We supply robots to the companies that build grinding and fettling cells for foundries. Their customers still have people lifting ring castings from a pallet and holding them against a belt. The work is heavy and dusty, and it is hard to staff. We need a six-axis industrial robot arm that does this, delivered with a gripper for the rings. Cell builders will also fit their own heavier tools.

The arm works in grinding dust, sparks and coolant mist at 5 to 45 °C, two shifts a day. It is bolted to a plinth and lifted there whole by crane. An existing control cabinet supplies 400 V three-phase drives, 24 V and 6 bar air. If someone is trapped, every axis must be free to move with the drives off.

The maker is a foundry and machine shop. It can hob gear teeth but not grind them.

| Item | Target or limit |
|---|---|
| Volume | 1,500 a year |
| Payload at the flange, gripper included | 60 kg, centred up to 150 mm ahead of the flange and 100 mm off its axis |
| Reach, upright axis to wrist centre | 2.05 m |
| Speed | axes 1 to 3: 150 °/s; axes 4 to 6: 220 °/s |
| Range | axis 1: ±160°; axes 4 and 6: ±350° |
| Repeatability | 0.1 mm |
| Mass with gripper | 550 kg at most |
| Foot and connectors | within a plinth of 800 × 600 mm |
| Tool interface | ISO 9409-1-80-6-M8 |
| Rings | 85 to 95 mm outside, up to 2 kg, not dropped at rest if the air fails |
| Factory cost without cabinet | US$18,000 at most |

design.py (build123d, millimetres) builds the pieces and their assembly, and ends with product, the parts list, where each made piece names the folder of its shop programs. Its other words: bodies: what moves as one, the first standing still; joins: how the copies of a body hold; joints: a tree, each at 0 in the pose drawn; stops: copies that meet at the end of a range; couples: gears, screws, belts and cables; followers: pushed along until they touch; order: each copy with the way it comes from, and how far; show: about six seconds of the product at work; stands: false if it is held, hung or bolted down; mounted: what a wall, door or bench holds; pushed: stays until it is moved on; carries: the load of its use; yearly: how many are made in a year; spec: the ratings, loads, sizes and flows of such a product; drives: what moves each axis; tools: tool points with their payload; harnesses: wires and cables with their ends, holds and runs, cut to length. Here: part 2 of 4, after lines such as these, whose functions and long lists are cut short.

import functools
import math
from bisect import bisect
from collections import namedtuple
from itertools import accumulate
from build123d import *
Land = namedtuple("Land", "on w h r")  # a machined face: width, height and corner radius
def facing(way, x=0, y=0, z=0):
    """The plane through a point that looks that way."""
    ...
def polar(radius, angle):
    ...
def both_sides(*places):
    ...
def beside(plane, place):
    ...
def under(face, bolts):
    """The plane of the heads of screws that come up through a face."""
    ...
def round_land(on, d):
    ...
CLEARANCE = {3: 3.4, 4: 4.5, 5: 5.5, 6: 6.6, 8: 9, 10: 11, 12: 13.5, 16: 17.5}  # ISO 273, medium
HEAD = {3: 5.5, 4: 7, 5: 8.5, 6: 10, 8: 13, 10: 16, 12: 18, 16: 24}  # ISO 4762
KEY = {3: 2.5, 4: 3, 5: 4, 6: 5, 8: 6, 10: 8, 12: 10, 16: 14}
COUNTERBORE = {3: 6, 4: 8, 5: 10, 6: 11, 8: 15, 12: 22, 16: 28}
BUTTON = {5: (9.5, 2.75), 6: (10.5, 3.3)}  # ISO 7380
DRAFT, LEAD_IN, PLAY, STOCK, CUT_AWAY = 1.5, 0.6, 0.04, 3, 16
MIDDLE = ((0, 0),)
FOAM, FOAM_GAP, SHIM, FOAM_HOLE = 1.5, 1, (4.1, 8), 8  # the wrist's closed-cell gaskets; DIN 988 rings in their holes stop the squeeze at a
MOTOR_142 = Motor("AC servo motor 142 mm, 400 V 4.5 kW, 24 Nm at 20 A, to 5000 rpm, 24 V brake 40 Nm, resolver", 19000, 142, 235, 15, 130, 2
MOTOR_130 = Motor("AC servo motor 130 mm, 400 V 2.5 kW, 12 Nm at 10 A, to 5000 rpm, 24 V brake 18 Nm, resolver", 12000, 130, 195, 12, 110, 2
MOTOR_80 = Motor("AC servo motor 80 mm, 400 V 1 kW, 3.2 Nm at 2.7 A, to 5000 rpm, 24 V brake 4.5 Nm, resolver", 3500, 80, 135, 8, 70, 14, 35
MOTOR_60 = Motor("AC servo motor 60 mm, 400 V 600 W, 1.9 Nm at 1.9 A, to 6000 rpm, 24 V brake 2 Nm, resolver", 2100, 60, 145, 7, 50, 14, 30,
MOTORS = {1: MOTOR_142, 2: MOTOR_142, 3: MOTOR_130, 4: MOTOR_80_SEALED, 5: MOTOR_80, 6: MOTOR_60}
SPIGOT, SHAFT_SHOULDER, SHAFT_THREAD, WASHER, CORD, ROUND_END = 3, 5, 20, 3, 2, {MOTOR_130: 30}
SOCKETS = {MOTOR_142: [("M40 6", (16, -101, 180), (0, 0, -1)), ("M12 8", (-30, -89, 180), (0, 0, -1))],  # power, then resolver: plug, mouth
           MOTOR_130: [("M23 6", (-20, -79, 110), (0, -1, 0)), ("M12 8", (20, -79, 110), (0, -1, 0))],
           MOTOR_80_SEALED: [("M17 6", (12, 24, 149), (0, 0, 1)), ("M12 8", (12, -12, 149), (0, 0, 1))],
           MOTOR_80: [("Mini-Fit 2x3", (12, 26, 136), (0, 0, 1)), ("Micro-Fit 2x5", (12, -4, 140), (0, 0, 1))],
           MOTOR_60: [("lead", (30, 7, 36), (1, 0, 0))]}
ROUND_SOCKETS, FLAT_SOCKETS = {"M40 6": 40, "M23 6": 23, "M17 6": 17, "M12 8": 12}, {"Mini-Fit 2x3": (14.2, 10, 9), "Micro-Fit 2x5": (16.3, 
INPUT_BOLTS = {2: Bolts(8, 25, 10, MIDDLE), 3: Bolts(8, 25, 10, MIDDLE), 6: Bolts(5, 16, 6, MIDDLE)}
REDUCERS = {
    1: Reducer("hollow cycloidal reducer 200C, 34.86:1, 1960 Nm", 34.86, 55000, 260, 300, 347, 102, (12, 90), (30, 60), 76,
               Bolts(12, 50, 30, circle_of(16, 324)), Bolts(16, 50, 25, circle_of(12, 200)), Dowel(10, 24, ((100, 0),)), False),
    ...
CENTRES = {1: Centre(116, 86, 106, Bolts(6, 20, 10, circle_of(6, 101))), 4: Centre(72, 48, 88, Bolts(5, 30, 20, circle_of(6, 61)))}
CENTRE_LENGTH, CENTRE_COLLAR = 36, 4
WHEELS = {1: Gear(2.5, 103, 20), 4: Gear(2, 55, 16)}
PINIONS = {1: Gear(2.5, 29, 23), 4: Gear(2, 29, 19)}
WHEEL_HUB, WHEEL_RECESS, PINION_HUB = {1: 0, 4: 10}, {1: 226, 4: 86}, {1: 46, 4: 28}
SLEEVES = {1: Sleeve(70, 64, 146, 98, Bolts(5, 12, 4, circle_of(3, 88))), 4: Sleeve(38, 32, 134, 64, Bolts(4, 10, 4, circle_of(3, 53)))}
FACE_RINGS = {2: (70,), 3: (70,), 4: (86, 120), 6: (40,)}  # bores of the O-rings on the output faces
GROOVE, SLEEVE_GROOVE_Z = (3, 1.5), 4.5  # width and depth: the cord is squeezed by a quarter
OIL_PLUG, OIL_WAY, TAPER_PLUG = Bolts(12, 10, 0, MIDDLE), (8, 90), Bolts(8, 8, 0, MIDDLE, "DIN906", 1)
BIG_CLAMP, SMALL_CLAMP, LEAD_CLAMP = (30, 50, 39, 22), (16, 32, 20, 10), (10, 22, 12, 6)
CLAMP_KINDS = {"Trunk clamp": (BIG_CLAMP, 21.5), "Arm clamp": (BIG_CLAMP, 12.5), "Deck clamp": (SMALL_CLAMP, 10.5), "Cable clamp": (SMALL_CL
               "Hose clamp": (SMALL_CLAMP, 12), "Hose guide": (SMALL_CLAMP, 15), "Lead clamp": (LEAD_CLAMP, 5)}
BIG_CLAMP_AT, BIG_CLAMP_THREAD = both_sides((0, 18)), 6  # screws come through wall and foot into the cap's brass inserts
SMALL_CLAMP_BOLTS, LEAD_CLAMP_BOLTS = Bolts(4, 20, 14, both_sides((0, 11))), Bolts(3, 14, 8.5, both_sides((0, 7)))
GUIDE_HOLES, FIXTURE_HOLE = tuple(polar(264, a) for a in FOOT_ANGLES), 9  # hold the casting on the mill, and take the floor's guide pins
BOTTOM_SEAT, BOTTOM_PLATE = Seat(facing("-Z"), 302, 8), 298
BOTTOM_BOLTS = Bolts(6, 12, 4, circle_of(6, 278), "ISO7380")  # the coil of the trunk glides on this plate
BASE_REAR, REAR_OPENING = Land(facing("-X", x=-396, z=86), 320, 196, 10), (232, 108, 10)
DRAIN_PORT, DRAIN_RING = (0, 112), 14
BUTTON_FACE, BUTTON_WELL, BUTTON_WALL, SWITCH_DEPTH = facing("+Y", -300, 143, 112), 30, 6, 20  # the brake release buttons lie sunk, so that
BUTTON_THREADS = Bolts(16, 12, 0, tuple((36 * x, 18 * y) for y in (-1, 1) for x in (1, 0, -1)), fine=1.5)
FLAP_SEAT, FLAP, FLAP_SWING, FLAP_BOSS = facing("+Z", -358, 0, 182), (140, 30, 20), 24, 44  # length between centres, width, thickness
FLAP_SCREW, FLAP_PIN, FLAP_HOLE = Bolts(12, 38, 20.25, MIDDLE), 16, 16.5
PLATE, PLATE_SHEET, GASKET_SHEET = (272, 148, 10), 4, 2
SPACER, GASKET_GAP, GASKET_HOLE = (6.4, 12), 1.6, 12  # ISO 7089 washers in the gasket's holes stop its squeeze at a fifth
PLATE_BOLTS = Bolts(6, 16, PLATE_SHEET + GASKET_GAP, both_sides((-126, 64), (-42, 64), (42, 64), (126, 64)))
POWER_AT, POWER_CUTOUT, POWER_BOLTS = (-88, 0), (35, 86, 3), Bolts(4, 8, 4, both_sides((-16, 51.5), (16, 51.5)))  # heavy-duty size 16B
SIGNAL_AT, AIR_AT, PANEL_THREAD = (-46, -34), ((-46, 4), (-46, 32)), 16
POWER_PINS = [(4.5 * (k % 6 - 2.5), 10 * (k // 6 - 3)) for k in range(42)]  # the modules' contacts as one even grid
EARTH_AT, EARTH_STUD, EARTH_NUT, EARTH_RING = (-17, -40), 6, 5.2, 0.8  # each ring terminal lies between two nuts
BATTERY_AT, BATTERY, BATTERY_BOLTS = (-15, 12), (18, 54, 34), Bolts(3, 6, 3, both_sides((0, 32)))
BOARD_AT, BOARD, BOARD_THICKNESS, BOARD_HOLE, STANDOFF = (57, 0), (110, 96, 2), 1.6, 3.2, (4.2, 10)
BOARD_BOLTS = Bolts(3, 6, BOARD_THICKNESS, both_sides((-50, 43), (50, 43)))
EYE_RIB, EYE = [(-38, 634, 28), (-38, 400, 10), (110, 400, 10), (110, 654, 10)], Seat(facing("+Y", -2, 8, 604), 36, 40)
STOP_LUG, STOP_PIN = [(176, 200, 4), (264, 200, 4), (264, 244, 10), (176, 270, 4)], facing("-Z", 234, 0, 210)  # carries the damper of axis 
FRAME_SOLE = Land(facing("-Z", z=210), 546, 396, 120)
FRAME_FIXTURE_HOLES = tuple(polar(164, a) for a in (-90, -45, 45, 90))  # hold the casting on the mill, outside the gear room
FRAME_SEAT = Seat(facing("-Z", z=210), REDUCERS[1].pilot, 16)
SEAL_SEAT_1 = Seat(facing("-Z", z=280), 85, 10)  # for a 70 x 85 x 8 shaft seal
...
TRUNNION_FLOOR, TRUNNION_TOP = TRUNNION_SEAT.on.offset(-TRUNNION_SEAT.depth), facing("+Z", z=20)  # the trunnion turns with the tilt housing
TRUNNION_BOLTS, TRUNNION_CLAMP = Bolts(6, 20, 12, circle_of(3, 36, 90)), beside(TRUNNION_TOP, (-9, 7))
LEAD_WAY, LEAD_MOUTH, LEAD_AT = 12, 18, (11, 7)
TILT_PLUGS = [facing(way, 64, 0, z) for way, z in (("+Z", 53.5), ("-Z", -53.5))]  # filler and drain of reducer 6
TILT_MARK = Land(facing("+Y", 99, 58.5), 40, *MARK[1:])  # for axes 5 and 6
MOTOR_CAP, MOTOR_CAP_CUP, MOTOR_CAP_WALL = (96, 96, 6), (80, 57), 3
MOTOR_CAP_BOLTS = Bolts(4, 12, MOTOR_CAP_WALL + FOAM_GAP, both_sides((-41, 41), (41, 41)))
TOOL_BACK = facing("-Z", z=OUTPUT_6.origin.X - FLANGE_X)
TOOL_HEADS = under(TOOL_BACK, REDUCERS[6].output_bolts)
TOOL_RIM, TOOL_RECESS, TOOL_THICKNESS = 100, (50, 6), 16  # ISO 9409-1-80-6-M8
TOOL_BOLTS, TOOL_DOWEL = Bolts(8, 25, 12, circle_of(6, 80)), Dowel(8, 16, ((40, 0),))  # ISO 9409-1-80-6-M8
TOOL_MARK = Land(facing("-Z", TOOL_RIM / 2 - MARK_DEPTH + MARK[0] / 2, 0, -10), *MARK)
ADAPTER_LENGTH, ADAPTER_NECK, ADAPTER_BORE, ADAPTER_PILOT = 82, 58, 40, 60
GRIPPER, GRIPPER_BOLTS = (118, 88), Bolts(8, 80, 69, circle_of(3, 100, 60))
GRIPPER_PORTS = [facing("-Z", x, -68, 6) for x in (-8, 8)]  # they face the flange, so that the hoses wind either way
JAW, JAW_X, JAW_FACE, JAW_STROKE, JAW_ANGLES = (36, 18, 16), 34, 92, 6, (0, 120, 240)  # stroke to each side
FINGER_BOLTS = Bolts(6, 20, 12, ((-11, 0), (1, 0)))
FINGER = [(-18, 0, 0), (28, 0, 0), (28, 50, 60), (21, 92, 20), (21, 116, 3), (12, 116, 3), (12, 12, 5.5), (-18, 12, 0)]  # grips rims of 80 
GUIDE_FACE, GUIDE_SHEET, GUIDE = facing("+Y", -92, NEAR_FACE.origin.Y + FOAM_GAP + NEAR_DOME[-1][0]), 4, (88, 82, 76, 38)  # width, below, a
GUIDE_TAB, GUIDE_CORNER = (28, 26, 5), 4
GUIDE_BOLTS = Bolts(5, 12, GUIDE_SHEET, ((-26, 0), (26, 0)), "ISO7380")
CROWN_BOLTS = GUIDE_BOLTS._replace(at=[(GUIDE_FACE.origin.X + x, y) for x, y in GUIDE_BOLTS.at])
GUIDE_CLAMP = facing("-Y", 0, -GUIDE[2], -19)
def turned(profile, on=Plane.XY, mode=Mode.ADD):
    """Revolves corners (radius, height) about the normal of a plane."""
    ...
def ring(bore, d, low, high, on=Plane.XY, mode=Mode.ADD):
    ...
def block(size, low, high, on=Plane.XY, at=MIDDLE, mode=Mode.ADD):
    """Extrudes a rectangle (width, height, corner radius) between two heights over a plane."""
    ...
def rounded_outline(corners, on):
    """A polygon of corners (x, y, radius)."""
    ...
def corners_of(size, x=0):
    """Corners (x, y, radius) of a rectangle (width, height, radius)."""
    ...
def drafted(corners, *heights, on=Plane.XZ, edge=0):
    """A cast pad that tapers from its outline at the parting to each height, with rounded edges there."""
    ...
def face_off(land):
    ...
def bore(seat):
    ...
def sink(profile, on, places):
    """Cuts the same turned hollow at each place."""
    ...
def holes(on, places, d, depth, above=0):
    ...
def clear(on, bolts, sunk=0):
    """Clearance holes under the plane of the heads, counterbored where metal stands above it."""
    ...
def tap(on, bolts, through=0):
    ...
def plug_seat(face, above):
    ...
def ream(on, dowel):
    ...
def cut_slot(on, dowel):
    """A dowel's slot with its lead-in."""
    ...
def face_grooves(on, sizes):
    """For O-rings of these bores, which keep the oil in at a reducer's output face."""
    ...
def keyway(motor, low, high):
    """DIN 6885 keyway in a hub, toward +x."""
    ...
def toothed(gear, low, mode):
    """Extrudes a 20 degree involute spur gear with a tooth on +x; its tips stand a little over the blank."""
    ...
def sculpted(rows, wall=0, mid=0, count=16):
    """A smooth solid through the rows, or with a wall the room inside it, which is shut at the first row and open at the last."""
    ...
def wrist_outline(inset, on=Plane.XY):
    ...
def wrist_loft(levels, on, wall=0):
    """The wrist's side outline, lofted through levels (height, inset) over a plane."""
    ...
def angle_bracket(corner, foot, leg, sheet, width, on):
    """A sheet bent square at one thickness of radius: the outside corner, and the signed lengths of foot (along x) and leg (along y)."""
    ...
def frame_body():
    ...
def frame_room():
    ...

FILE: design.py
def make_frame():
    """The turret: gear room of axis 1 below, stepped shoulder ring above, lifting eye behind."""
    with BuildPart() as frame:
        add(frame_body())
        add(frame_room(), mode=Mode.SUBTRACT)
        for land in (FRAME_SOLE, MOTOR_LAND_1, SHOULDER_LAND, MOTOR_LAND_2, DECK_CLAMP, CARRIER_LAND, *FRAME_MARKS):
            face_off(land)
        for seat in (FRAME_SEAT, SEAL_SEAT_1, MOTOR_SEAT_1, SHOULDER_SEAT, MOTOR_SEAT_2, EYE):
            bore(seat)
        tap(FRAME_SEAT.on, REDUCERS[1].case_bolts)
        holes(FRAME_SEAT.on, FRAME_FIXTURE_HOLES, FIXTURE_HOLE, 82)
        tap(SHOULDER_SEAT.on, REDUCERS[2].case_bolts)
        tap(MOTOR_SEAT_1.on, MOTOR_142.bolts)
        tap(MOTOR_SEAT_2.on, MOTOR_142.bolts)
        tap(BRACKET_FACE, BRACKET_BOLTS)
        tap(DECK_CLAMP.on, SMALL_CLAMP_BOLTS)
        tap(CARRIER_LAND.on, CARRIER_BOLTS)
        tap(STOP_PIN, DAMPER_STUDS._replace(at=MIDDLE))
        for face, wall in FRAME_PLUGS:
            plug_seat(face, 10)
            tap(face, OIL_PLUG, through=wall)
        plug_seat(FRAME_DRAIN, 22)
        holes(FRAME_DRAIN, MIDDLE, OIL_WAY[0], FRAME_DRAIN_LENGTH)
        tap(FRAME_DRAIN, OIL_PLUG)
    return frame.part


@functools.cache
def lower_arm_body():
    with BuildPart() as body:
        add(sculpted(ARM_ROWS, mid=ARM_MID, count=10))
        for n, r in HUB_R.items():
            with BuildPart() as hub:
                rim = CAPS[n].d / 2
                turned([(0, HUB_INNER + STOCK), (r - 2, HUB_INNER + STOCK), (r, ARM_MID), (r - 3, HUB_OUTER + 18), (rim, HUB_OUTER - STOCK), (0, HUB_OUTER - STOCK)], facing("+Y", HUB_X[n]))
                fillet(hub.edges().filter_by(GeomType.CIRCLE).filter_by_position(Axis.Y, HUB_OUTER + 10, HUB_OUTER + 30), 30)
        for on, w, h, r in DAMPER_PADS:
            loft([rounded_outline(corners_of((w + 24, h + 6, r + 6)), on.offset(-9)), rounded_outline(corners_of((w, h, r)), on.offset(STOCK))])
        add(drafted(EDGE_PAD, *EDGE_PAD_SIDES, on=Plane.XZ.offset(-ARM_MID)))
        for foot in [ARM_EARTH, *(beside(clamp_foot, place) for clamp_foot in ARM_CLAMPS for place in ARM_CLAMP_BOLTS.at)]:
            turned([(0, -8), (14, -8), (8, 0), (0, 0)], under(foot, ARM_CLAMP_BOLTS))
    return body.part


@functools.cache
def lower_arm_room():
    with BuildPart() as room:
        add(sculpted(ARM_ROWS, ARM_WALL, ARM_MID, count=10))
        for n, r in HUB_R.items():
            axis, floor, mouth = facing("+Y", HUB_X[n]), HUB_FLOORS[n].origin.Y - HUB_STOCK, CAPS[n].opening / 2
            turned([(0, floor), (r - 8, floor), (r + 16, HUB_INNER), (0, HUB_INNER)], axis, Mode.SUBTRACT)
            turned([(0, floor), (r - 19, floor), (r - 11, floor - 8), (r - 13, HUB_OUTER + 32), (mouth, HUB_OUTER + 16), (mouth, HUB_OUTER - STOCK), (0, HUB_OUTER - STOCK)], axis)
        block(WINDOW, -22, 0, DAMPER_FACE, at=[(x, 0) for x in WINDOWS_X])
        for foot in ARM_CLAMPS:
            block((36, 56, 8), -20, 0, foot, mode=Mode.SUBTRACT)
        block((36, 20, 8), -20, 0, ARM_EARTH, at=[(8, 0)], mode=Mode.SUBTRACT)
        sink([(0, 0), (DAMPER_BOSS / 2 + 6, 0), (DAMPER_STUDS.m + 1, -DAMPER_STUDS.length), (0, -DAMPER_STUDS.length)], DAMPER_FACE, DAMPER_STUDS.at)
    return room.part


def make_lower_arm():
    """A hollow beam with a flat inner face, two oval windows, and a hub at each end."""
    with BuildPart() as arm:
        add(lower_arm_body())
        add(lower_arm_room(), mode=Mode.SUBTRACT)
        for n in HUB_X:
            face_off(HUB_LANDS[n])
            face_off(CAP_LANDS[n])
            bore(HUB_SEATS[n])
            clear(HUB_FLOORS[n], REDUCERS[n].output_bolts, sunk=4)
            floor, (d, depth) = HUB_SEATS[n].on.offset(-HUB_SEATS[n].depth), LEVEL_RECESS
            cut_slot(floor, REDUCERS[n].dowel)
            face_grooves(floor, FACE_RINGS[n])
            sink([(0, 0), (d / 2, 0), (d / 2, -depth), (0, -depth - 0.3 * d)], floor, MIDDLE)
            plug_seat(HUB_FLOORS[n], 4)
            tap(HUB_FLOORS[n], OIL_PLUG, through=REDUCERS[n].output_bolts.grip)
            tap(CAP_LANDS[n].on, CAPS[n].bolts)
        tap(DAMPER_FACE, DAMPER_STUDS, through=DAMPER_STUDS.length)
        tap(ARM_EARTH, ARM_EARTH_BOLT, through=ARM_EARTH_BOLT.grip)
        for land in (*DAMPER_LANDS, *ARM_MARKS):
            face_off(land)
        for foot in ARM_CLAMPS:
            clear(foot, ARM_CLAMP_BOLTS)
    return arm.part


@functools.cache
def elbow_drum():
    return drafted(ELBOW_DRUM, 103, -6)


@functools.cache
def arm_house_body():
    with BuildPart() as body:
        add(sculpted(HOUSE_ROWS, count=20))
        add(elbow_drum())
        add(drafted(ELBOW_STOP, 130))
        add(drafted(FRONT_PAD, 80, -20, edge=5))
        add(drafted(TOP_PAD, 62, -18))
        add(drafted(NOSE_LUG, 12, -12))
        turned([(0, -16), (GLAND_BOSS / 2 + 3, -16), (GLAND_BOSS / 2, STOCK), (0, STOCK)], GLAND_FACE)
    return body.part


@functools.cache
def arm_house_room():
    with BuildPart() as room:
        add(sculpted(DRY_ROWS, count=12))
        add(elbow_drum(), mode=Mode.SUBTRACT)
        add(drafted(ELBOW_WEB, *ELBOW_WEB_SIDES), mode=Mode.SUBTRACT)
        extrude(rounded_outline(ELBOW_HAUNCH, Plane.YZ), ELBOW_WEB[1][0], dir=(1, 0, 0), mode=Mode.SUBTRACT)
        holes(SEAM, COVER_BOLTS.at, 26, 24)
        block((46, 20, 8), -80, 0, TIE_FACE, at=[(56, 0)], mode=Mode.SUBTRACT)
        holes(EQUIPMENT_FACE, MIDDLE, 22, 24, above=5)
        block((84, 84, 10), -10, STOCK, MOTOR_SEAT_4.on, mode=Mode.SUBTRACT)
        block(OIL_BOSS, -OIL_WAY[1], 0, OIL_FACES[3], at=[(-9, 0)], mode=Mode.SUBTRACT)
        with BuildPart():
            extrude(rounded_outline(ELBOW_POCKET, Plane.XZ.offset(-6)), 72, dir=(0, -1, 0))
            turned(ELBOW_POT, facing("+Y"), Mode.SUBTRACT)
        turned(ELBOW_ROOM, facing("+Y"))
        sink([(0, -8), (14, -8), (9, -24), (0, -24)], MOTOR_SEAT_3.on, MOTOR_130.bolts.at)  # bosses keep the motor's threads out of the oil
        add(sculpted(GEAR_ROWS, count=4))
        block((36, 44, 9), -15, 5, NOSE_FACE, at=[(8, 0)], mode=Mode.SUBTRACT)
        ring(0, NOSE_SEAT.d - 8, -60, 12, NOSE_MOUTH.on)
        ring(0, NOSE_MOUTH.d - 8, STOCK - NOSE_MOUTH.depth, 12, NOSE_MOUTH.on)
        ring(0, MOTOR_SEAT_4.d - 8, -20, 10, MOTOR_SEAT_4.on)
        ring(0, SLEEVE_WAY_4, -20, 5, SEAL_SEAT_4.on)
    return room.part


def make_arm_house():
    """The elbow: a drum for reducer 3, and a nose with the gear room and reducer of axis 4."""
    with BuildPart() as house:
        add(arm_house_body())
        add(arm_house_room(), mode=Mode.SUBTRACT)
        for land in (ELBOW_LAND, MOTOR_LAND_3, NOSE_LAND, MOTOR_LAND_4, FRONT_LAND, TOP_LAND, round_land(GLAND_FACE, GLAND_BOSS + 4), *HOUSE_MARKS):
            face_off(land)
        for seat in (ELBOW_SEAT, MOTOR_SEAT_3, NOSE_MOUTH, NOSE_SEAT, SEAL_SEAT_4, MOTOR_SEAT_4):
            bore(seat)
        tap(ELBOW_SEAT.on, REDUCERS[3].case_bolts)
        tap(NOSE_SEAT.on, REDUCERS[4].case_bolts)
        tap(MOTOR_SEAT_3.on, MOTOR_130.bolts)
        tap(MOTOR_SEAT_4.on, MOTOR_80.bolts)
        holes(ELBOW_SEAT.on, HOUSE_FIXTURE_HOLES, FIXTURE_HOLE, 36, above=4)
        tap(SEAM, COVER_BOLTS)
        tap(TIE_FACE, TIE_BOLTS)
        tap(TOP_CLAMP, SMALL_CLAMP_BOLTS)
        tap(GLAND_FACE, GLAND, through=20)
        tap(OIL_FACES[4], OIL_PLUG, through=28)
        plug_seat(HOUSE_DRAIN, 8)
        tap(HOUSE_DRAIN, OIL_PLUG, through=14)
        holes(OIL_FACES[3], MIDDLE, *OIL_WAY)
        tap(OIL_FACES[3], OIL_PLUG)
        holes(EQUIPMENT_FACE, MIDDLE, COUNTERBORE[EQUIPMENT_THREAD.m], 0, above=20)
        tap(EQUIPMENT_FACE, EQUIPMENT_THREAD)
        holes(NOSE_FACE, NOSE_THREADS.at, COUNTERBORE[NOSE_THREADS.m], 0, above=14)
        tap(NOSE_FACE, NOSE_THREADS)
    return house.part


@functools.cache
def cover_body(wall=0):
    """The cover's outside, or with a wall the room under it: hump at the rear, crease on the near side, and four screw channels."""
    on, w, h, r = COVER_HUMP
    with BuildPart() as body:
        add(sculpted(COVER_ROWS, wall, count=22))
        add(drafted(corners_of((w - 2 * wall, h - 2 * wall, r - wall)), HUMP_HEIGHT - wall, on=on, edge=10 - wall))
        with BuildLine() as crease:
            Spline(*CREASE)
        with BuildSketch(Plane(crease.line @ 0, z_dir=crease.line % 0)) as groove:
            Circle(CREASE_R + wall)
        sweep(groove.sketch, crease.line, mode=Mode.SUBTRACT)
        for place in COVER_BOLTS.at:
            ends = []
            for depth in (COVER_WALL - 1.5 * wall, CHANNEL_LENGTH):
                with BuildSketch(SEAM.offset(depth), mode=Mode.PRIVATE) as end:
                    with Locations(Pos(*place) * Rot(0, 0, math.copysign(90, place[1])) * Pos(20, 0)):
                        SlotCenterToCenter(40, CHANNEL + 2 * wall + 2 * depth * math.tan(math.radians(1)))
                ends.append(end.sketch)
            loft(ends, mode=Mode.SUBTRACT)
    return body.part


def cover_notch():
    """The way for the elbow drum, open toward the seam."""
    with BuildPart() as notch:
        with BuildSketch(Plane.XZ.offset(10)):
            with BuildLine():
                arc = CenterArc((0, 0), COVER_NOTCH, 91, 178)
                Polyline(arc @ 1, arc @ 1 + Vector(polar(120, -1)), arc @ 0 + Vector(polar(120, 1)), arc @ 0)
            make_face()
        extrude(amount=120)
    return notch.part


def cover_vents():
    with BuildPart() as vents:
        with BuildSketch(Plane.XZ.offset(-190)):
            with Locations(*VENTS):
                SlotOverall(*VENT)
        extrude(amount=62, taper=0.6)
    return vents.part


def make_arm_house_cover():
    with BuildPart() as cover:
        add(cover_body())
        add(cover_body(COVER_WALL), mode=Mode.SUBTRACT)
        add(cover_notch(), mode=Mode.SUBTRACT)
        add(cover_vents(), mode=Mode.SUBTRACT)
        holes(SEAM.offset(COVER_WALL), COVER_BOLTS.at, COVER_SLEEVE - PLAY, COVER_WALL)
    return cover.part

@functools.cache
def tube_body():
    with BuildPart() as body:
        with BuildSketch():
            with BuildLine():
                cone, shank, bell = ([(x, r) for r, x in line] for line in (TUBE_CONE, TUBE_SHANK, TUBE_BELL))
                Polyline(bell[-1], (bell[-1][0], 0), (cone[0][0], 0), *cone, shank[0])
                Spline(*shank)
                Spline(*bell, tangents=[(1, 0), (1, 0.1)])
            make_face()
        revolve(axis=Axis.X)
    return body.part


@functools.cache
def tube_room():
    with BuildPart() as room:
        turned(TUBE_ROOM, facing("+X"))
    return room.part


def wrist_screws(x, *sides):
    """Where the wrist's screws above (1) and below (-1) cross the seam, which lies at x; each plane looks toward its screw's head."""
    back, up = polar(1, 180 - WRIST_SPLAY)
    return [Plane((x, y, side * z), (0, -side, 0), (back, 0, side * up)) for side in sides for y, z in WRIST_BOLT_PLACES]


def screw_pockets(*sides):
    """Their pockets in the tube's bell."""
    middle = (0, -SCREW_POCKET_FLOOR, WRIST_BOLTS.grip - WRIST_WASHER[2] + SCREW_POCKET[0] / 2)
    return [Land(Plane(on.from_local_coords(middle), on.z_dir, on.y_dir), *SCREW_POCKET) for on in wrist_screws(TUBE_MOUTH.on.origin.X, *sides)]


def make_tube():
    with BuildPart() as tube:
        add(tube_body())
        add(tube_room(), mode=Mode.SUBTRACT)
        for land in (*TUBE_LANDS, TUBE_MARK):
            face_off(land)
        bore(TUBE_SEAT)
        bore(TUBE_MOUTH)
        holes(BUSH_SEAT.on, MIDDLE, BUSH_SEAT.d, BUSH_SEAT.depth)
        tap(OUTPUT_4, REDUCERS[4].output_bolts)
        cut_slot(OUTPUT_4, REDUCERS[4].dowel)
        face_grooves(OUTPUT_4, FACE_RINGS[4])
        for pocket in screw_pockets(1, -1):
            block(pocket[1:], 0, 30, pocket.on, mode=Mode.SUBTRACT)
        for on in wrist_screws(TUBE_MOUTH.on.origin.X, 1, -1):
            holes(on, MIDDLE, CLEARANCE[WRIST_BOLTS.m], 1, above=WRIST_BOLTS.grip)
        ream(TUBE_MOUTH.on, WRIST_DOWEL)
    return tube.part


@functools.cache
def wrist_body():
    with BuildPart() as body:
        add(wrist_loft(WRIST_NEAR, facing("+Y")))
        add(wrist_loft(WRIST_FAR, facing("+Y")))
        turned([(0, WRIST_SEAM - 10), (WRIST_NECK / 2, WRIST_SEAM - 10), (WRIST_NECK / 2, WRIST_SEAM), (WRIST_NECK / 2 + 2, -190), (0, -190)], facing("+X"))
        add(drafted(WRIST_LUG, 7, on=facing("+Y", y=WRIST_LUG_Y), edge=2))
    return body.part


@functools.cache
def wrist_room():
    """The room of motor 5, open to both sides and to the tube."""
    motor = facing("+Y", -BELT_CENTRES)
    with BuildPart() as room:
        block((90, 88, 8), -90, -50, motor)
        block((88, 132, 36), -64, 56, motor)
        block((56, 108, 14), 40, 80, motor, at=[(13, 0)])
        ring(0, WRIST_BORE, WRIST_SEAM - 12, -200, facing("+X"))
    return room.part


@functools.cache
def fork_gap():
    with BuildPart() as gap:
        with BuildSketch(Plane.YZ):
            Polygon(*both_sides(*FORK_RELIEF, *((-y, z) for y, z in FORK_RELIEF[::-1])), align=None)
        extrude(amount=FORK_DEPTH, both=True)
        for seat in (CHEEK_SEAT, BEARING_SEAT):
            ring(0, round(seat.d) - 8, -40, 6, seat.on)
    return gap.part


def make_wrist_housing():
    """A fork with reducer 5 in one cheek and the trunnion's bearing in the other; motor 5 lies across behind it."""
    with BuildPart() as wrist:
        add(wrist_body())
        add(wrist_room(), mode=Mode.SUBTRACT)
        add(fork_gap(), mode=Mode.SUBTRACT)
        for land in (*WRIST_LANDS, WRIST_MARK):
            face_off(land)
        spigot = (TUBE_MOUTH.d - WRIST_PLAY) / 2
        turned([(0, WRIST_SPIGOT), (spigot - LEAD_IN, WRIST_SPIGOT), (spigot, WRIST_SPIGOT - LEAD_IN), (spigot, 0), (80, 0), (80, CUT_AWAY), (0, CUT_AWAY)], WRIST_BACK, Mode.SUBTRACT)
        bore(CHEEK_SEAT)
        bore(BEARING_SEAT)
        for on in wrist_screws(WRIST_SEAM, 1, -1):
            holes(on, MIDDLE, WRIST_BOLTS.m, 1, above=1)
            tap(on, WRIST_BOLTS)
        ream(WRIST_BACK, WRIST_DOWEL)
        tap(FAR_FACE, REDUCERS[5].case_bolts)
        tap(MOTOR_PLATE_FACE, MOTOR_PLATE_BOLTS)
        tap(FAR_FACE, FAR_BOLTS)
        tap(NEAR_FACE, NEAR_BOLTS)
        tap(WRIST_CLAMP, LEAD_CLAMP_BOLTS)
    return wrist.part


def dome_bosses(bolts, on=Plane.XY):
    """The outlines of a wrist cover's screw bosses, which run out into its wall."""
    with BuildSketch(on) as bosses:
        for x, y in bolts.at:
            outward = math.degrees(math.atan2(y, x - min(max(x, WRIST_REAR + WRIST_R), 0)))
            with Locations(Pos(x, y) * Rot(0, 0, outward) * Pos(15, 0)):
                SlotCenterToCenter(30, DOME_BOSS)
    return bosses.sketch


def dome_room(levels, bolts, crown_bosses=()):
    """The hollow of a wrist cover, less its screw bosses."""
    top = levels[-1][0]
    inner = [(height - DOME_WALL * (height / top) ** 2 - (height < 0), inset) for height, inset in levels]
    with BuildPart() as room:
        add(wrist_loft(inner, Plane.XY, DOME_WALL + 0.5))
        extrude(dome_bosses(bolts, Plane.XY.offset(-5)), top + 5, taper=-2, mode=Mode.SUBTRACT)
        if crown_bosses:
            sink([(0, -10), (6, -10), (8, 0), (0, 0)], Plane.XY.offset(top), crown_bosses)
    return room.part


def make_cable_cover():
    """The near cover of the wrist, over the plugs of motor 5 and the wires of motor 6."""
    with BuildPart() as cover:
        add(wrist_loft(NEAR_DOME, Plane.XY))
        add(dome_room(NEAR_DOME, NEAR_BOLTS, CROWN_BOLTS.at), mode=Mode.SUBTRACT)
        face_off(DOME_LAND)
        clear(Plane.XY.offset(NEAR_BOLTS.grip - FOAM_GAP), NEAR_BOLTS, sunk=25)
        tap(Plane.XY.offset(NEAR_DOME[-1][0]), CROWN_BOLTS, through=11)
    return cover.part


def make_belt_cover():
    """The far cover of the wrist, over the belt of axis 5"""
    with BuildPart() as cover:
        add(wrist_loft(FAR_DOME, Plane.XY))
        add(dome_room(FAR_DOME, FAR_BOLTS), mode=Mode.SUBTRACT)
        face_off(DOME_LAND)
        clear(Plane.XY.offset(FAR_BOLTS.grip - FOAM_GAP), FAR_BOLTS, sunk=25)
    return cover.part


def dome_gasket(levels, bolts):
    """A band under a wrist cover's rim, with an eye under each screw boss."""
    edge = levels[0][1] + 1
    with BuildPart() as gasket:
        extrude(wrist_outline(edge), FOAM, dir=(0, 0, 1))
        with BuildSketch() as opening:
            add(wrist_outline(edge + GASKET_BAND))
            add(dome_bosses(bolts), mode=Mode.SUBTRACT)
        extrude(opening.sketch, FOAM, dir=(0, 0, 1), mode=Mode.SUBTRACT)
        holes(Plane.XY.offset(FOAM), bolts.at, FOAM_HOLE, FOAM)
    return gasket.part


def make_cable_cover_gasket():
    return dome_gasket(NEAR_DOME, NEAR_BOLTS)


def make_belt_cover_gasket():
    return dome_gasket(FAR_DOME, FAR_BOLTS)


@functools.cache
def tilt_body():
    with BuildPart() as body:
        add(drafted(TILT_BLOCK, 55, -55, edge=2))
        turned(TILT_NOSE, facing("+X"))
    return body.part


@functools.cache
def tilt_room():
    with BuildPart() as room:
        block(TILT_POCKET, 2, 104, MOTOR_SEAT_6.on)
        turned([(0, 40), (21, 40), (21, 62), (42, 62), (42, 103), (53, 103), (53, 122), (0, 122)], facing("+X"))
    return room.part


def make_tilt_housing():
    """Hangs between the cheeks, and carries motor 6 and reducer 6 in line."""
    with BuildPart() as tilt:
        add(tilt_body())
        add(tilt_room(), mode=Mode.SUBTRACT)
        for land in (TILT_REAR, TILT_FRONT, MOTOR_LAND_6, *TILT_SIDES, TILT_MARK):
            face_off(land)
        for seat in (TILT_MOUTH, TILT_SEAT, MOTOR_SEAT_6, TRUNNION_SEAT, OUTPUT_SEAT_5):
            bore(seat)
        holes(TRUNNION_FLOOR, [LEAD_AT], LEAD_WAY, 12)
        tap(TRUNNION_FLOOR, TRUNNION_BOLTS, through=12)
        for face in TILT_PLUGS:
            tap(face, TAPER_PLUG, through=12)
        tap(TILT_SEAT.on, REDUCERS[6].case_bolts)
        tap(MOTOR_SEAT_6.on, MOTOR_60.bolts)
        tap(TILT_REAR.on, MOTOR_CAP_BOLTS)
        tap(OUTPUT_5, REDUCERS[5].output_bolts, through=13)
        ream(OUTPUT_5, REDUCERS[5].dowel)
    return tilt.part


def motor_cap_cup(wall=0):
    (side, height), corner = MOTOR_CAP_CUP, 16 - wall
    half = side / 2 - wall
    return drafted([(-half, -half, corner), (half, -half, corner), (half, half, corner), (-half, half, corner)], height - wall, on=Plane.XY, edge=8 - wall)


def make_motor_cap():
    """Closes the tilt housing over the brake and resolver of motor 6"""
    with BuildPart() as cap:
        block(MOTOR_CAP, 0, MOTOR_CAP_WALL)
        add(motor_cap_cup())
        add(motor_cap_cup(MOTOR_CAP_WALL), mode=Mode.SUBTRACT)
        clear(Plane.XY.offset(MOTOR_CAP_WALL), MOTOR_CAP_BOLTS)
    return cap.part


def make_motor_cap_gasket():
    with BuildPart() as gasket:
        block(MOTOR_CAP, 0, FOAM)
        block(TILT_POCKET, 0, FOAM, mode=Mode.SUBTRACT)
        holes(Plane.XY.offset(FOAM), MOTOR_CAP_BOLTS.at, FOAM_HOLE, FOAM)
    return gasket.part


# ======== Turned and toothed pieces

def wheel_profile(n, stock=0):
    """Outside and inside of a wheel's blank, each from the face on the centre gear upward; stock is left for grinding."""
    gear, centre, hub = WHEELS[n], CENTRES[n], WHEEL_HUB[n]
    tip, top, r, web = gear.module * (gear.teeth + 2) / 2, hub + gear.width, centre.spigot / 2, centre.bolts.grip
    outside = ([(centre.d / 2, 0), (centre.d / 2, hub)] if hub else []) + [(tip, hub), (tip, top)]
    return outside, [(r + LEAD_IN, 0), (r - stock, LEAD_IN + stock), (r - stock, web), (WHEEL_RECESS[n] / 2 - 2, web), (WHEEL_RECESS[n] / 2, web + 2), (WHEEL_RECESS[n] / 2, top)]


def from_profile(profile):
    outside, inside = profile
    turned(outside + inside[::-1])


def cut_teeth(gear, low):
    """Leaves the teeth of a blank whose rim begins at the height low."""
    with BuildPart() as gaps:
        ring(gear.module * (gear.teeth - 4), gear.module * (gear.teeth + 4), low, low + gear.width)
        toothed(gear, low, Mode.SUBTRACT)
    add(gaps.part, mode=Mode.SUBTRACT)


def wheel(n):
    with BuildPart() as gear:
        from_profile(wheel_profile(n))
        clear(Plane.XY.offset(CENTRES[n].bolts.grip), CENTRES[n].bolts)
        cut_teeth(WHEELS[n], WHEEL_HUB[n])
    return gear.part


def pinion_length(n):
    return MOTORS[n].shaft_length - SHAFT_SHOULDER + 1


def pinion_profile(n, stock=0):
    """From the washer's face up to the face on the motor shaft's shoulder."""
    gear, r, length = PINIONS[n], MOTORS[n].shaft / 2, pinion_length(n)
    tip, hub = gear.module * (gear.teeth + 2) / 2, PINION_HUB[n] / 2
    return ([(tip, 0), (tip, gear.width), (hub + 1, gear.width), (hub, gear.width + 1), (hub, length - LEAD_IN), (hub - LEAD_IN, length)],
            [(r + LEAD_IN, 0), (r - stock, LEAD_IN + stock), (r - stock, length - LEAD_IN - stock), (r + LEAD_IN, length)])


def pinion(n):
    with BuildPart() as gear:
        from_profile(pinion_profile(n))
        keyway(MOTORS[n], 0, pinion_length(n))
        cut_teeth(PINIONS[n], 0)
    return gear.part


def make_axis_1_wheel():
    return wheel(1)


def make_axis_4_wheel():
    return wheel(4)


def make_axis_1_pinion():
    return pinion(1)


def make_axis_4_pinion():
    return pinion(4)


def sleeve_profile(n):
    """A flanged tube that keeps the harness off the gears; the shaft seal runs on its far end."""
    sleeve, pilot = SLEEVES[n], (REDUCERS[n].bore - PLAY) / 2
    r, inner, low = sleeve.d / 2, sleeve.bore / 2, -sleeve.bolts.grip
    return ([(sleeve.flange / 2, low), (sleeve.flange / 2, 0), (pilot, 0), (pilot, 8), (r, 8), (r, sleeve.length - 2), (r - 0.8, sleeve.length)],
            [(inner + 2, low), (inner, low + 2), (inner, sleeve.length - 1.5), (inner + 1.5, sleeve.length)])


def sleeve_groove(n):
    """Diameter and both ends of the O-ring's groove in a sleeve's pilot."""
    width, depth = GROOVE
    return REDUCERS[n].bore - 2 * depth, SLEEVE_GROOVE_Z - width / 2, SLEEVE_GROOVE_Z + width / 2


def sleeve(n):
    floor, low, high = sleeve_groove(n)
    with BuildPart() as tube:
        from_profile(sleeve_profile(n))
        ring(floor, SLEEVES[n].flange, low, high, mode=Mode.SUBTRACT)
        clear(Plane.XY, SLEEVES[n].bolts)
    return tube.part


def make_axis_1_sleeve():
    return sleeve(1)


def make_axis_4_sleeve():
    return sleeve(4)


def trunnion_profile():
    """From the pilot in the tilt housing, whose end is the bearing's shoulder, up to the face that carries the leads' clamp."""
    shoulder, journal, pilot, top = BEARING_Y - TRUNNION_FLOOR.origin.Y, JOURNAL / 2, (TRUNNION_SEAT.d - PLAY) / 2, TRUNNION_TOP.origin.Z
    return [(pilot - LEAD_IN, 0), (pilot, LEAD_IN), (pilot, shoulder), (journal, shoulder), (journal, top - LEAD_IN), (journal - LEAD_IN, top)], [(0, 0), (0, top)]


def make_trunnion():
    with BuildPart() as trunnion:
        from_profile(trunnion_profile())
        with Locations(beside(TRUNNION_TOP, LEAD_AT)):
            CounterSinkHole(LEAD_WAY / 2, LEAD_MOUTH / 2, counter_sink_angle=90)
        clear(Plane.XY.offset(TRUNNION_BOLTS.grip), TRUNNION_BOLTS, sunk=8)
        tap(TRUNNION_CLAMP, LEAD_CLAMP_BOLTS)
    return trunnion.part


# ======== Tool flange, adapter and fingers

def tool_flange_profile():
    """The rim, the recess on the reducer, and the recess for the tool; the tool's face is z = 0."""
    rim, back, front, floor = TOOL_RIM / 2, REDUCERS[6].output / 2, TOOL_RECESS[0] / 2, TOOL_BACK.origin.Z
    return ([(rim - LEAD_IN, -TOOL_THICKNESS), (rim, LEAD_IN - TOOL_THICKNESS), (rim, -LEAD_IN), (rim - LEAD_IN, 0)],
            [(back + LEAD_IN, -TOOL_THICKNESS), (back, LEAD_IN - TOOL_THICKNESS), (back, floor), (0, floor),
             (0, -TOOL_RECESS[1]), (front, -TOOL_RECESS[1]), (front, -LEAD_IN), (front + LEAD_IN, 0)])


def make_tool_flange():
    with BuildPart() as flange:
        from_profile(tool_flange_profile())
        clear(TOOL_HEADS, REDUCERS[6].output_bolts, sunk=8)
        ream(TOOL_BACK, REDUCERS[6].dowel)
        face_grooves(TOOL_BACK, FACE_RINGS[6])
        tap(Plane.XY, TOOL_BOLTS, through=TOOL_THICKNESS)
        ream(Plane.XY, TOOL_DOWEL)
        face_off(TOOL_MARK)
    return flange.part


def adapter_profile():
    spigot, neck, lip, top = (TOOL_RECESS[0] - PLAY) / 2, ADAPTER_NECK / 2, TOOL_BOLTS.grip, ADAPTER_LENGTH
    return ([(spigot - LEAD_IN, -5), (spigot, LEAD_IN - 5), (spigot, 0), (TOOL_RIM / 2, 0), (TOOL_RIM / 2, lip), (neck, lip), (neck, top - lip), (GRIPPER[0] / 2, top - lip), (GRIPPER[0] / 2, top)],
            [(ADAPTER_BORE / 2, -5), (ADAPTER_BORE / 2, top - 4), (ADAPTER_PILOT / 2, top - 4), (ADAPTER_PILOT / 2, top - LEAD_IN), (ADAPTER_PILOT / 2 + LEAD_IN, top)])


def make_gripper_adapter():
    """A spool; its screws go in through holes in the far flange."""
    far = Plane.XY.offset(ADAPTER_LENGTH)
    with BuildPart() as adapter:
        from_profile(adapter_profile())
        clear(Plane.XY.offset(TOOL_BOLTS.grip), TOOL_BOLTS)
        holes(facing("-Z"), TOOL_DOWEL.at, TOOL_DOWEL.d, TOOL_BOLTS.grip)
        holes(far, TOOL_BOLTS.at, COUNTERBORE[TOOL_BOLTS.m], TOOL_BOLTS.grip)
        tap(far, GRIPPER_BOLTS, through=TOOL_BOLTS.grip)
    return adapter.part


def make_finger():
    with BuildPart() as finger:
        extrude(rounded_outline(FINGER, Plane.XZ), JAW[1] / 2, both=True)
        clear(Plane.XY.offset(FINGER_BOLTS.grip), FINGER_BOLTS)
    return finger.part


# ======== Sheet pieces

def cap_line(n, outside=False):
    """The inside or outside of a hub cap from its hole to its rim, which lies on y = 0."""
    cap = CAPS[n]
    lift = cap.bolts.grip * outside
    shift = lift * math.tan(math.atan2(CAP_HEIGHT, (cap.opening - 8 - CAP_CROWN) / 2) / 2)
    with BuildLine() as line:
        FilletPolyline((CAP_HOLE / 2, CAP_HEIGHT + lift), (CAP_CROWN / 2 + shift, CAP_HEIGHT + lift), (cap.opening / 2 - 4 + shift, lift), (cap.d / 2, lift), radius=[40 + lift, 20 - lift])
    return line.wire()


def hub_cap(n):
    """A spun dome on the lower arm's far side; the harness enters through its middle"""
    inside, outside = cap_line(n), cap_line(n, True)
    with BuildPart() as cap:
        with BuildSketch(Plane.XZ):
            make_face([*inside.edges(), *outside.edges(), *(Edge.make_line(inside @ end, outside @ end) for end in (0, 1))])
        revolve(axis=Axis.Z)
        clear(Plane.XY.offset(CAPS[n].bolts.grip), CAPS[n].bolts)
    return cap.part


def make_shoulder_cap():
    return hub_cap(2)


def make_elbow_cap():
    return hub_cap(3)


def make_bottom_plate():
    with BuildPart() as plate:
        ring(0, BOTTOM_PLATE, 0, BOTTOM_BOLTS.grip)
        clear(Plane.XY.offset(BOTTOM_BOLTS.grip), BOTTOM_BOLTS)
    return plate.part


def make_connector_plate(tapped=True):
    outside = Plane.XY.offset(PLATE_SHEET)
    with BuildPart() as plate:
        block(PLATE, 0, PLATE_SHEET)
        block(POWER_CUTOUT, 0, PLATE_SHEET, at=[POWER_AT], mode=Mode.SUBTRACT)
        holes(outside, PLATE_BOLTS.at, CLEARANCE[PLATE_BOLTS.m], PLATE_SHEET)
        holes(outside, [SIGNAL_AT, *AIR_AT], PANEL_THREAD + 0.3, PLATE_SHEET)
        holes(outside, [EARTH_AT], EARTH_STUD, PLATE_SHEET)
        holes(beside(outside, BOARD_AT), BOARD_BOLTS.at, STANDOFF[0], PLATE_SHEET)
        if tapped:
            tap(beside(outside, POWER_AT), POWER_BOLTS, through=PLATE_SHEET)
            tap(beside(outside, BATTERY_AT), BATTERY_BOLTS, through=PLATE_SHEET)
    return plate.part


def make_plate_gasket():
    with BuildPart() as gasket:
        block(PLATE, 0, GASKET_SHEET)
        block(REAR_OPENING, 0, GASKET_SHEET, mode=Mode.SUBTRACT)
        holes(Plane.XY.offset(GASKET_SHEET), PLATE_BOLTS.at, GASKET_HOLE, GASKET_SHEET)
    return gasket.part


def make_frame_bracket(tapped=True):
    """Carries two harness clamps under the lower arm, and the air line's clamp at the rear."""
    top = Plane.XY.offset(BRACKET_SHEET)
    with BuildPart() as bracket:
        extrude(rounded_outline(BRACKET_OUTLINE, Plane.XY), BRACKET_SHEET, dir=(0, 0, 1))
        clear(top, BRACKET_BOLTS)
        for foot in FRAME_CLAMPS:
            clear(foot, FRAME_CLAMP_BOLTS)
        if tapped:
            tap(RISER_CLAMP, SMALL_CLAMP_BOLTS, through=BRACKET_SHEET)
    return bracket.part


def make_trunk_carrier():
    with BuildPart() as carrier:
        extrude(rounded_outline(CARRIER_OUTLINE, Plane.XY), CARRIER_SHEET, dir=(0, 0, 1))
        clear(Plane.XY.offset(CARRIER_SHEET), CARRIER_BOLTS)
        clear(CARRIER_CLAMP, FRAME_CLAMP_BOLTS)
    return carrier.part


def make_trunk_seal():
    """A slit disc that goes round the trunk and its carrier."""
    d, thickness = TRUNK_SEAL
    with BuildPart() as seal:
        with BuildSketch():
            Circle(d / 2)
            with Locations((0, TRUNK_SEAL_Y)):
                SlotOverall(*TRUNK_SEAL_HOLE, rotation=90, mode=Mode.SUBTRACT)
            with Locations((0, CARRIER_LAND.on.origin.Y + CARRIER_SHEET / 2)):
                Rectangle(2 * CARRIER_OUTLINE[1][0], CARRIER_SHEET, mode=Mode.SUBTRACT)
                Rectangle(d, TRUNK_SEAL_SLIT, align=(Align.MIN, Align.CENTER), mode=Mode.SUBTRACT)
        extrude(amount=thickness)
    return seal.part


def make_stop_flap():
    length, width, thickness = FLAP
    with BuildPart() as flap:
        with BuildSketch():
            with Locations((length / 2, 0)):
                SlotCenterToCenter(length, width)
            Circle(FLAP_HOLE / 2, mode=Mode.SUBTRACT)
        extrude(amount=thickness)
    return flap.part


def make_tube_bracket():
    """Holds the wrist's wires on axis 4, behind the sleeve."""
    reach, height, width = TIE_BRACKET
    with BuildPart() as bracket:
        angle_bracket((TIE_CLAMP.origin.X, 0), reach, height, TIE_SHEET, width, Plane.XZ)
        clear(Plane.XY.offset(TIE_SHEET), TIE_BOLTS)
        tap(TIE_CLAMP, SMALL_CLAMP_BOLTS, through=TIE_SHEET)
    return bracket.part


def make_wrist_plate():
    width, below, above, flange = GUIDE
    with BuildPart() as plate:
        angle_bracket((-above, GUIDE_SHEET), above + below, -flange, GUIDE_SHEET, width, Plane.YZ)
        fillet(plate.edges().filter_by(Axis.Z).group_by(Axis.Y)[-1] + plate.edges().filter_by(Axis.Y).group_by(Axis.Z)[0], GUIDE_CORNER)
        block(GUIDE_TAB, 0, GUIDE_SHEET, at=[(-width / 2, 0)])
        clear(Plane.XY.offset(GUIDE_SHEET), GUIDE_BOLTS)
        tap(GUIDE_CLAMP, SMALL_CLAMP_BOLTS, through=GUIDE_SHEET)
    return plate.part


def make_motor_plate(tapped=True):
    """Carries motor 5; its slots tension the belt."""
    sheet, slot = MOTOR_PLATE_SHEET, CLEARANCE[MOTOR_PLATE_BOLTS.m]
    with BuildPart() as plate:
        with BuildSketch():
            RectangleRounded(*MOTOR_PLATE)
            RectangleRounded(*MOTOR_PLATE_EARS)
            Circle(MOTOR_80.pilot / 2 + 0.2, mode=Mode.SUBTRACT)
            with Locations(*MOTOR_PLATE_BOLTS.at):
                SlotCenterToCenter(3, slot, mode=Mode.SUBTRACT)
        extrude(amount=sheet)
        if tapped:
            tap(Plane.XY.offset(sheet), MOTOR_80.bolts, through=sheet)
    return plate.part


def make_measurement_board():
    with BuildPart() as board:
        block(BOARD, 0, BOARD_THICKNESS)
        holes(Plane.XY.offset(BOARD_THICKNESS), BOARD_BOLTS.at, BOARD_HOLE, BOARD_THICKNESS)
    return board.part


# ======== Bought motors: the flange face is z = 0, the shaft points to -z

def motor_rooms(motor):
    """(bore, outside, from, to) of each part inside a motor."""
    journal, side, length = motor.shaft + 6, motor.side, motor.length
    return {"bearing": (journal + PLAY, 1.9 * journal, 0.03 * length, 0.09 * length), "stator": (0.5 * side, 0.84 * side, 0.13 * length, 0.56 * length),
            "brake": (journal + 1, 0.7 * side, 0.68 * length, 0.81 * length), "resolver": (journal + 5, 0.56 * side, 0.86 * length, 0.95 * length)}


def rear_bearing(motor):
    return Pos(0, 0, 0.56 * motor.length)


@functools.cache
def motor_housing(motor):
    side, length, corner = motor.side, motor.length, motor.bolts.at[0][0]
    square, notch = length - ROUND_END.get(motor, 0), corner - HEAD[motor.bolts.m] / 2 - 1
    with BuildPart() as housing:
        block((side, side, 0.06 * side), 0, square)
        fillet(housing.faces().sort_by(Axis.Z)[-1].edges(), 0.03 * side)
        block((60, 60, corner - notch), motor.flange, length, at=both_sides((-notch - 30, notch + 30), (notch + 30, notch + 30)), mode=Mode.SUBTRACT)
        with BuildSketch(*(Plane.XY.offset(round(part * square)) for part in (0.14, 0.6, 0.92))):
            Rectangle(side + 2, side + 2)
            Rectangle(side - 2, side - 2, mode=Mode.SUBTRACT)
        extrude(amount=1.5, mode=Mode.SUBTRACT)
        ring(0, 0.7 * side, 0.8 * length, length)
        r = (motor.pilot - PLAY) / 2
        turned([(0, -SPIGOT), (r - LEAD_IN, -SPIGOT), (r, LEAD_IN - SPIGOT), (r, 0), (0, 0)])
        ring(motor.pilot + 0.6, motor.pilot + 6, 0, 0.8 * CORD, mode=Mode.SUBTRACT)
        for kind, at, out in SOCKETS[motor]:
            mouth = Plane(at, (1, 0, 0) if not out[0] else (0, 0, 1), out)
            if kind in ROUND_SOCKETS:
                d = ROUND_SOCKETS[kind]
                ring(0, d, -14, -0.5, mouth)
                ring(d - 3, d, -1, 0, mouth)
                if out[2] < 0:
                    foot = -at[1] - side / 2 + 2
                    block((d + 4, d / 2 + 2 + foot, 3), -14 - min(d, 32), -14, mouth, at=[(0, (d / 2 + 2 - foot) / 2)])
                else:
                    block((d + 4, d + 4, 3), -16, -11, mouth)
            elif kind in FLAT_SOCKETS:
                w, h, depth = FLAT_SOCKETS[kind]
                block((w + 6, h + 6, 2), -13, 0, mouth)
                block((w, h, 0), -depth, 0, mouth, mode=Mode.SUBTRACT)
        clear(Plane.XY.offset(motor.flange), motor.bolts)
        ring(0, motor.shaft + 7, -SPIGOT, 0.97 * length, mode=Mode.SUBTRACT)
        for _, outside, low, high in motor_rooms(motor).values():
            ring(0, outside, low, high, mode=Mode.SUBTRACT)
        ring(0, *motor_rooms(motor)["bearing"][1:], Plane(rear_bearing(motor)), Mode.SUBTRACT)
    return housing.part


@functools.cache
def motor_part(motor, name):
    with BuildPart() as part:
        ring(*motor_rooms(motor)[name])
        if name == "brake":
            ring(0, 0.62 * motor.side, 0.71 * motor.length - 0.2, 0.735 * motor.length + 0.2, mode=Mode.SUBTRACT)
    return part.part


def keyed_shaft(motor, low, high):
    r = (motor.shaft - PLAY / 2) / 2
    ring(0, 2 * r, low, high)
    block((2 * motor.key[1], motor.key[0] - PLAY, 0), low + 2, high - 2, at=[(motor.shaft / 2, 0)])

@functools.cache
def motor_rotor(motor):
    length = motor.length
    with BuildPart() as rotor:
        keyed_shaft(motor, -motor.shaft_length, -SHAFT_SHOULDER)
        ring(0, motor.shaft + 6, -SHAFT_SHOULDER, 0.96 * length)
        ring(0, 0.5 * motor.side - 1.2, 0.13 * length + 0.3, 0.56 * length - 0.3)
        ring(0, 0.6 * motor.side, 0.71 * length, 0.735 * length)
        ring(0, motor.shaft + 10, 0.87 * length, 0.94 * length)
        holes(facing("-Z", z=-motor.shaft_length), MIDDLE, motor.end_screw, SHAFT_THREAD)
    return rotor.part


# ======== Bought reducers: the output face is z = 0; teeth and cranks stay undrawn

def reducer_rings(reducer):
    """(bore, outside, from, to) of the output seal and of the two main bearings."""
    (low, high), d, length = reducer.case, reducer.output, reducer.length
    return [(d - 0.8, d + 6, low + 1, low + 1 + 0.06 * length),
            *((0.93 * d, d + 4, z, z + 0.1 * length) for z in (low + 0.1 * length, high - 0.22 * length))]


def o_ring_height(n):
    return REDUCERS[n].collar[0] - 7 if n == 5 else REDUCERS[n].collar[1] + 7


def reducer_case(n):
    reducer = REDUCERS[n]
    (low, high), (under_collar, over_collar), r = reducer.case, reducer.collar, (reducer.pilot - PLAY) / 2
    with BuildPart() as case:
        turned([(0, low), (r - 1, low), (r, low + 1), (r, under_collar), (reducer.flange / 2, under_collar), (reducer.flange / 2, over_collar),
                (r, over_collar), (r, high - 1), (r - 1, high), (0, high)])
        ring(0, reducer.output + 1, low, high, mode=Mode.SUBTRACT)
        for room in reducer_rings(reducer):
            ring(0, *room[1:], mode=Mode.SUBTRACT)
        ring(reducer.pilot - 3, reducer.flange, o_ring_height(n) - 1.4, o_ring_height(n) + 1.4, mode=Mode.SUBTRACT)
        clear(Plane.XY.offset(over_collar), reducer.case_bolts)
    return case.part


def reducer_output(n):
    reducer, face = REDUCERS[n], facing("-Z")
    with BuildPart() as carrier:
        turned([(reducer.bore / 2, 2), (reducer.bore / 2 + LEAD_IN, 0), (reducer.output / 2 - 1, 0), ((reducer.output - PLAY) / 2, 1), ((reducer.output - PLAY) / 2, reducer.length), (reducer.bore / 2, reducer.length)])
        for inside, outside, low, high in reducer_rings(reducer)[1:]:
            ring(inside - PLAY, outside, low - PLAY, high + PLAY, mode=Mode.SUBTRACT)
        if reducer.through:
            clear(Plane.XY.offset(reducer.output_bolts.grip), reducer.output_bolts, sunk=10)
        else:
            tap(face, reducer.output_bolts)
        ream(face, reducer.dowel)
        if n in CENTRES:
            d, foot = CENTRES[n].d + 2 * PLAY, CENTRES[n].top - CENTRE_LENGTH
            ring(0, d, foot, reducer.length, mode=Mode.SUBTRACT)
            ring(0, d + CENTRE_COLLAR, foot - PLAY, foot + CENTRE_COLLAR + PLAY, mode=Mode.SUBTRACT)
            tap(face, SLEEVES[n].bolts)
        if n == 1:
            holes(Plane.XY, [DRAIN_PORT], OIL_WAY[0], 0, above=reducer.length)
    return carrier.part


def input_screw_height(n):
    """Where the head of the screw lies that draws a reducer's input gear onto the motor shaft."""
    return (MOTOR_AT[n].position - REDUCER_AT[n].position).length - MOTORS[n].shaft_length - INPUT_BOLTS[n].grip


def reducer_input(n):
    reducer, motor = REDUCERS[n], MOTORS[n]
    with BuildPart() as gear:
        if n in CENTRES:
            centre = CENTRES[n]
            foot = centre.top - CENTRE_LENGTH
            ring(reducer.bore, centre.d, foot, centre.top)
            ring(reducer.bore, centre.d + CENTRE_COLLAR, foot, foot + CENTRE_COLLAR)
            ring(reducer.bore, centre.spigot - PLAY, centre.top, centre.top + 4)
            tap(Plane.XY.offset(centre.top), centre.bolts)
        elif n in INPUT_BOLTS:
            head = input_screw_height(n)
            end = head + INPUT_BOLTS[n].grip
            top = end + motor.shaft_length - SHAFT_SHOULDER
            ring(0, reducer.bore - 2 * PLAY, 0.3 * reducer.length, top)
            ring(0, motor.shaft, end - 1, top, mode=Mode.SUBTRACT)
            keyway(motor, end, top)
            clear(facing("-Z", z=head), INPUT_BOLTS[n], sunk=reducer.length)
        else:
            shoulder = OUTPUT_5.origin.Y - PULLEY_Y
            ring(0, reducer.bore - 2 * PLAY, 6, shoulder)
            keyed_shaft(motor, shoulder, shoulder + PULLEY_WIDTH)
    return gear.part


# ======== Small bought parts

@functools.cache
def plain_ring(bore, d, low, high):
    with BuildPart() as part:
        ring(bore, d, low, high)
    return part.part


@functools.cache
def o_ring(bore):
    with BuildPart() as part:
        Torus((bore + CORD) / 2, CORD / 2)
    return part.part


def bearing_ring(inner):
    """One ring of the trunnion's deep-groove bearing; the row of balls is drawn with the inner one"""
    bore, d, width = BEARING
    middle, ball = (bore + d) / 2, (d - bore) / 4
    with BuildPart() as part:
        ring(*((bore, middle - 0.2) if inner else (middle + 0.2, d)), 0, width)
        with Locations((0, 0, width / 2)):
            Torus(middle / 2, ball / 2 + (0 if inner else PLAY), mode=Mode.ADD if inner else Mode.SUBTRACT)
    return part.part


def shaft_seal(shaft, d, width):
    """DIN 3760 A; its rubber case is 0.3 over the bore."""
    with BuildPart() as seal:
        turned([(shaft / 2 + 1, 0), (d / 2 + 0.15, 0), (d / 2 + 0.15, width), (d / 2 - 1.5, width), (d / 2 - 1.5, 2), (shaft / 2 + 2.5, 2), (shaft / 2 + 2, width - 1), (shaft / 2, width - 1), (shaft / 2 - 0.4, width - 2)])
    return seal.part


def hexagon(flats, low, high, mode=Mode.ADD):
    with BuildSketch(Plane.XY.offset(low)) as outline:
        RegularPolygon(flats / 2, 6, major_radius=False)
    extrude(outline.sketch, high - low, mode=mode)


@functools.cache
def screw(standard, m, length):
    tip = min(0.12 * m, 0.6)
    shank = [(0, -length), (m / 2 - tip, -length), (m / 2, tip - length), (m / 2, 0)]
    with BuildPart() as part:
        if standard == "ISO4762":
            turned([*shank, (HEAD[m] / 2, 0), (HEAD[m] / 2, 0.9 * m), (HEAD[m] / 2 - 0.09 * m, m), (0, m)])
            hexagon(KEY[m], 0.45 * m, m, Mode.SUBTRACT)
        elif standard == "ISO7380":
            d, high = BUTTON[m]
            turned([*shank, (d / 2, 0), (d / 2, 0.15 * high), (0.45 * d, 0.4 * high), (0.2 * d, high), (0, high)])
            hexagon(m - 2, 0.4 * high, high, Mode.SUBTRACT)
        elif standard == "ISO4017":
            turned([*shank, (0, 0)])
            hexagon(HEAD[m], 0, round(0.65 * m))
        else:
            turned([*shank, (0, 0)])
            hexagon(m / 2, -0.39 * length, 0, Mode.SUBTRACT)
    return part.part


@functools.cache
def dowel_pin(d, length):
    with BuildPart() as pin:
        ring(0, d, 0, length)
        chamfer(pin.edges().filter_by(GeomType.CIRCLE), 0.1 * d)
    return pin.part


@functools.cache
def nut(m, flats, high):
    with BuildPart() as part:
        hexagon(flats, 0, high)
        turned([(m / 2, 0), (flats / 2, 0), (0.58 * flats, 0.12 * high), (0.58 * flats, 0.88 * high), (flats / 2, high), (m / 2, high)], mode=Mode.INTERSECT)
    return part.part


@functools.cache
def oil_plug():
    with BuildPart() as plug:
        turned([(0, -OIL_PLUG.length), (OIL_PLUG.m / 2, -OIL_PLUG.length), (OIL_PLUG.m / 2, 0), (9.5, 0), (9.5, 4), (0, 4)])
        hexagon(6, -2, 4, Mode.SUBTRACT)
    return plug.part


@functools.cache
def damper():
    with BuildPart() as pad:
        ring(0, DAMPER[0], 0, DAMPER[1])
        fillet(pad.edges().sort_by(Axis.Z)[-1], 4)
        ring(0, DAMPER_STUDS.m, -DAMPER_STUDS.length, 0)
        hexagon(10, DAMPER[1] - 8, DAMPER[1], Mode.SUBTRACT)
    return pad.part


@functools.cache
def clamp_half(kind, keep):
    size, opening = CLAMP_KINDS[kind]
    length, width, height, centre = size
    with BuildPart() as part:
        block((length, width, 3), 0, height)
        ring(0, opening, -length, length, facing("+X", z=centre), Mode.SUBTRACT)
        fillet(part.edges(Select.LAST).filter_by(GeomType.CIRCLE), 1)
        if size == BIG_CLAMP:
            holes(facing("-Z"), BIG_CLAMP_AT, BIG_CLAMP_THREAD if keep == Keep.TOP else CLEARANCE[BIG_CLAMP_THREAD], height)
        else:
            bolts = SMALL_CLAMP_BOLTS if size == SMALL_CLAMP else LEAD_CLAMP_BOLTS
            clear(Plane.XY.offset(bolts.grip), bolts, sunk=height)
        split(bisect_by=Plane.XY.offset(centre), keep=keep)
    return part.part


def slit_ring(bore, d, length):
    """Rubber that opens to go round a bundle."""
    with BuildPart() as part:
        ring(bore, d, 0, length)
        block((d, 0.1, 0), 0, length, at=[(d / 2, 0)], mode=Mode.SUBTRACT)
    return part.part


@functools.cache
def cover_sleeve():
    with BuildPart() as part:
        ring(CLEARANCE[COVER_BOLTS.m], COVER_SLEEVE, 0, COVER_WALL)
        ring(CLEARANCE[COVER_BOLTS.m], SLEEVE_FLANGE[0], COVER_WALL, COVER_BOLTS.grip)
    return part.part


def shoulder_screw():
    m, length, shoulder = FLAP_SCREW[:3]
    with BuildPart() as part:
        turned([(0, shoulder - length), (m / 2 - 1, shoulder - length), (m / 2, shoulder - length + 1), (m / 2, 0), (FLAP_PIN / 2, 0), (FLAP_PIN / 2, shoulder),
                (12, shoulder), (12, shoulder + 10), (11, shoulder + 11), (0, shoulder + 11)])
        hexagon(8, shoulder + 5, shoulder + 11, Mode.SUBTRACT)
    return part.part


@functools.cache
def release_switch():
    with BuildPart() as switch:
        ring(0, BUTTON_THREADS.m, -BUTTON_THREADS.length, 0)
        ring(0, 14, -SWITCH_DEPTH, 0)
        hexagon(19, 0, 3)
        ring(0, 12.2, -5, 3, mode=Mode.SUBTRACT)
        block((10.2, 6.1, 0), -SWITCH_DEPTH, 5 - SWITCH_DEPTH, mode=Mode.SUBTRACT)
    return switch.part


@functools.cache
def grommet():
    sheet = CAPS[2].bolts.grip
    with BuildPart() as part:
        ring(CAP_HOLE - 12, CAP_HOLE + 6, -3, sheet + 3)
        fillet(part.edges().filter_by(GeomType.CIRCLE), 2.5)
        ring(CAP_HOLE, CAP_HOLE + 20, 0, sheet, mode=Mode.SUBTRACT)
    return part.part


@functools.cache
def panel_fitting(thread, inside, flats, neck, high, opening):
    """A gland, socket or bulkhead union: thread below z = 0, hexagon and neck above."""
    with BuildPart() as fitting:
        ring(0, thread, -inside, 0)
        hexagon(flats, 0, 6)
        ring(0, neck, 6, high)
        fillet(fitting.edges().sort_by(Axis.Z)[-1], (neck - opening) / 4)
        ring(0, opening, -inside, high, mode=Mode.SUBTRACT)
    return fitting.part


def power_socket():
    with BuildPart() as socket:
        block((43, 113, 4), 0, POWER_BOLTS.grip)
        block((43, 93, 5), 0, 28)
        block((34, 84, 3), -20, 0)
        block(POWER_CUTOUT, 16, 28, mode=Mode.SUBTRACT)
        block((54, 10, 2), 10, 20, at=both_sides((0, 32)))
        holes(Plane.XY.offset(16), POWER_PINS, 2.5, 8)
        clear(Plane.XY.offset(POWER_BOLTS.grip), POWER_BOLTS)
    return socket.part


def battery():
    width, length, height = BATTERY
    with BuildPart() as pack:
        block((width, length, 4), 0, height)
        block((12, length + 18, 3), 0, BATTERY_BOLTS.grip)
        clear(Plane.XY.offset(BATTERY_BOLTS.grip), BATTERY_BOLTS)
    return pack.part


@functools.cache
def pulley():
    r = PULLEY_D / 2
    with BuildPart() as part:
        turned([(7, 0), (r + 2, 0), (r + 2, 1.5), (r, 1.5), (r, PULLEY_WIDTH - 1.5), (r + 2, PULLEY_WIDTH - 1.5), (r + 2, PULLEY_WIDTH), (7, PULLEY_WIDTH)])
        keyway(MOTOR_80, 0, PULLEY_WIDTH)
        ring(0, 4, 0, r + 1, facing("+X", z=PULLEY_WIDTH / 2), Mode.SUBTRACT)
    return part.part


def belt():
    with BuildPart() as part:
        with BuildSketch():
            SlotCenterToCenter(BELT_CENTRES, PULLEY_D + 3.5)
            SlotCenterToCenter(BELT_CENTRES, PULLEY_D + PLAY, mode=Mode.SUBTRACT)
        extrude(amount=BELT_WIDTH / 2, both=True)
    return part.part


def gripper_body():
    (d, height), (length, width, high) = GRIPPER, JAW
    floor = JAW_FACE - high
    with BuildPart() as body:
        ring(0, d, 0, height)
        chamfer(body.edges().filter_by(GeomType.CIRCLE), 2)
        ring(0, ADAPTER_PILOT - PLAY, -3, 0)
        clear(Plane.XY.offset(GRIPPER_BOLTS.grip), GRIPPER_BOLTS, sunk=20)
        for angle in JAW_ANGLES:
            guide = Plane(Rot(0, 0, angle))
            block((60, width + 0.1, 0), floor - 0.05, height, guide, [(JAW_X - length / 2 - JAW_STROKE + 29, 0)], Mode.SUBTRACT)
            block((20 + 2 * JAW_STROKE, width + 8.1, 0), floor - 0.05, floor + 6.05, guide, [(JAW_X, 0)], Mode.SUBTRACT)
            block((14, 6, 2), 0, height, guide, both_sides((d / 2 - 2, 17)), Mode.SUBTRACT)
        for port in GRIPPER_PORTS:
            block((12, 22, 3), -18, -6, port, [(0, -5)])
            ring(6, 11, -8, 0, port)
    return body.part


@functools.cache
def gripper_jaw():
    length, width, high = JAW
    with BuildPart() as jaw:
        block((length, width, 0), -high, 0)
        block((20, width + 8, 0), -high, 6 - high)
        tap(Plane.XY, FINGER_BOLTS)
    return jaw.part
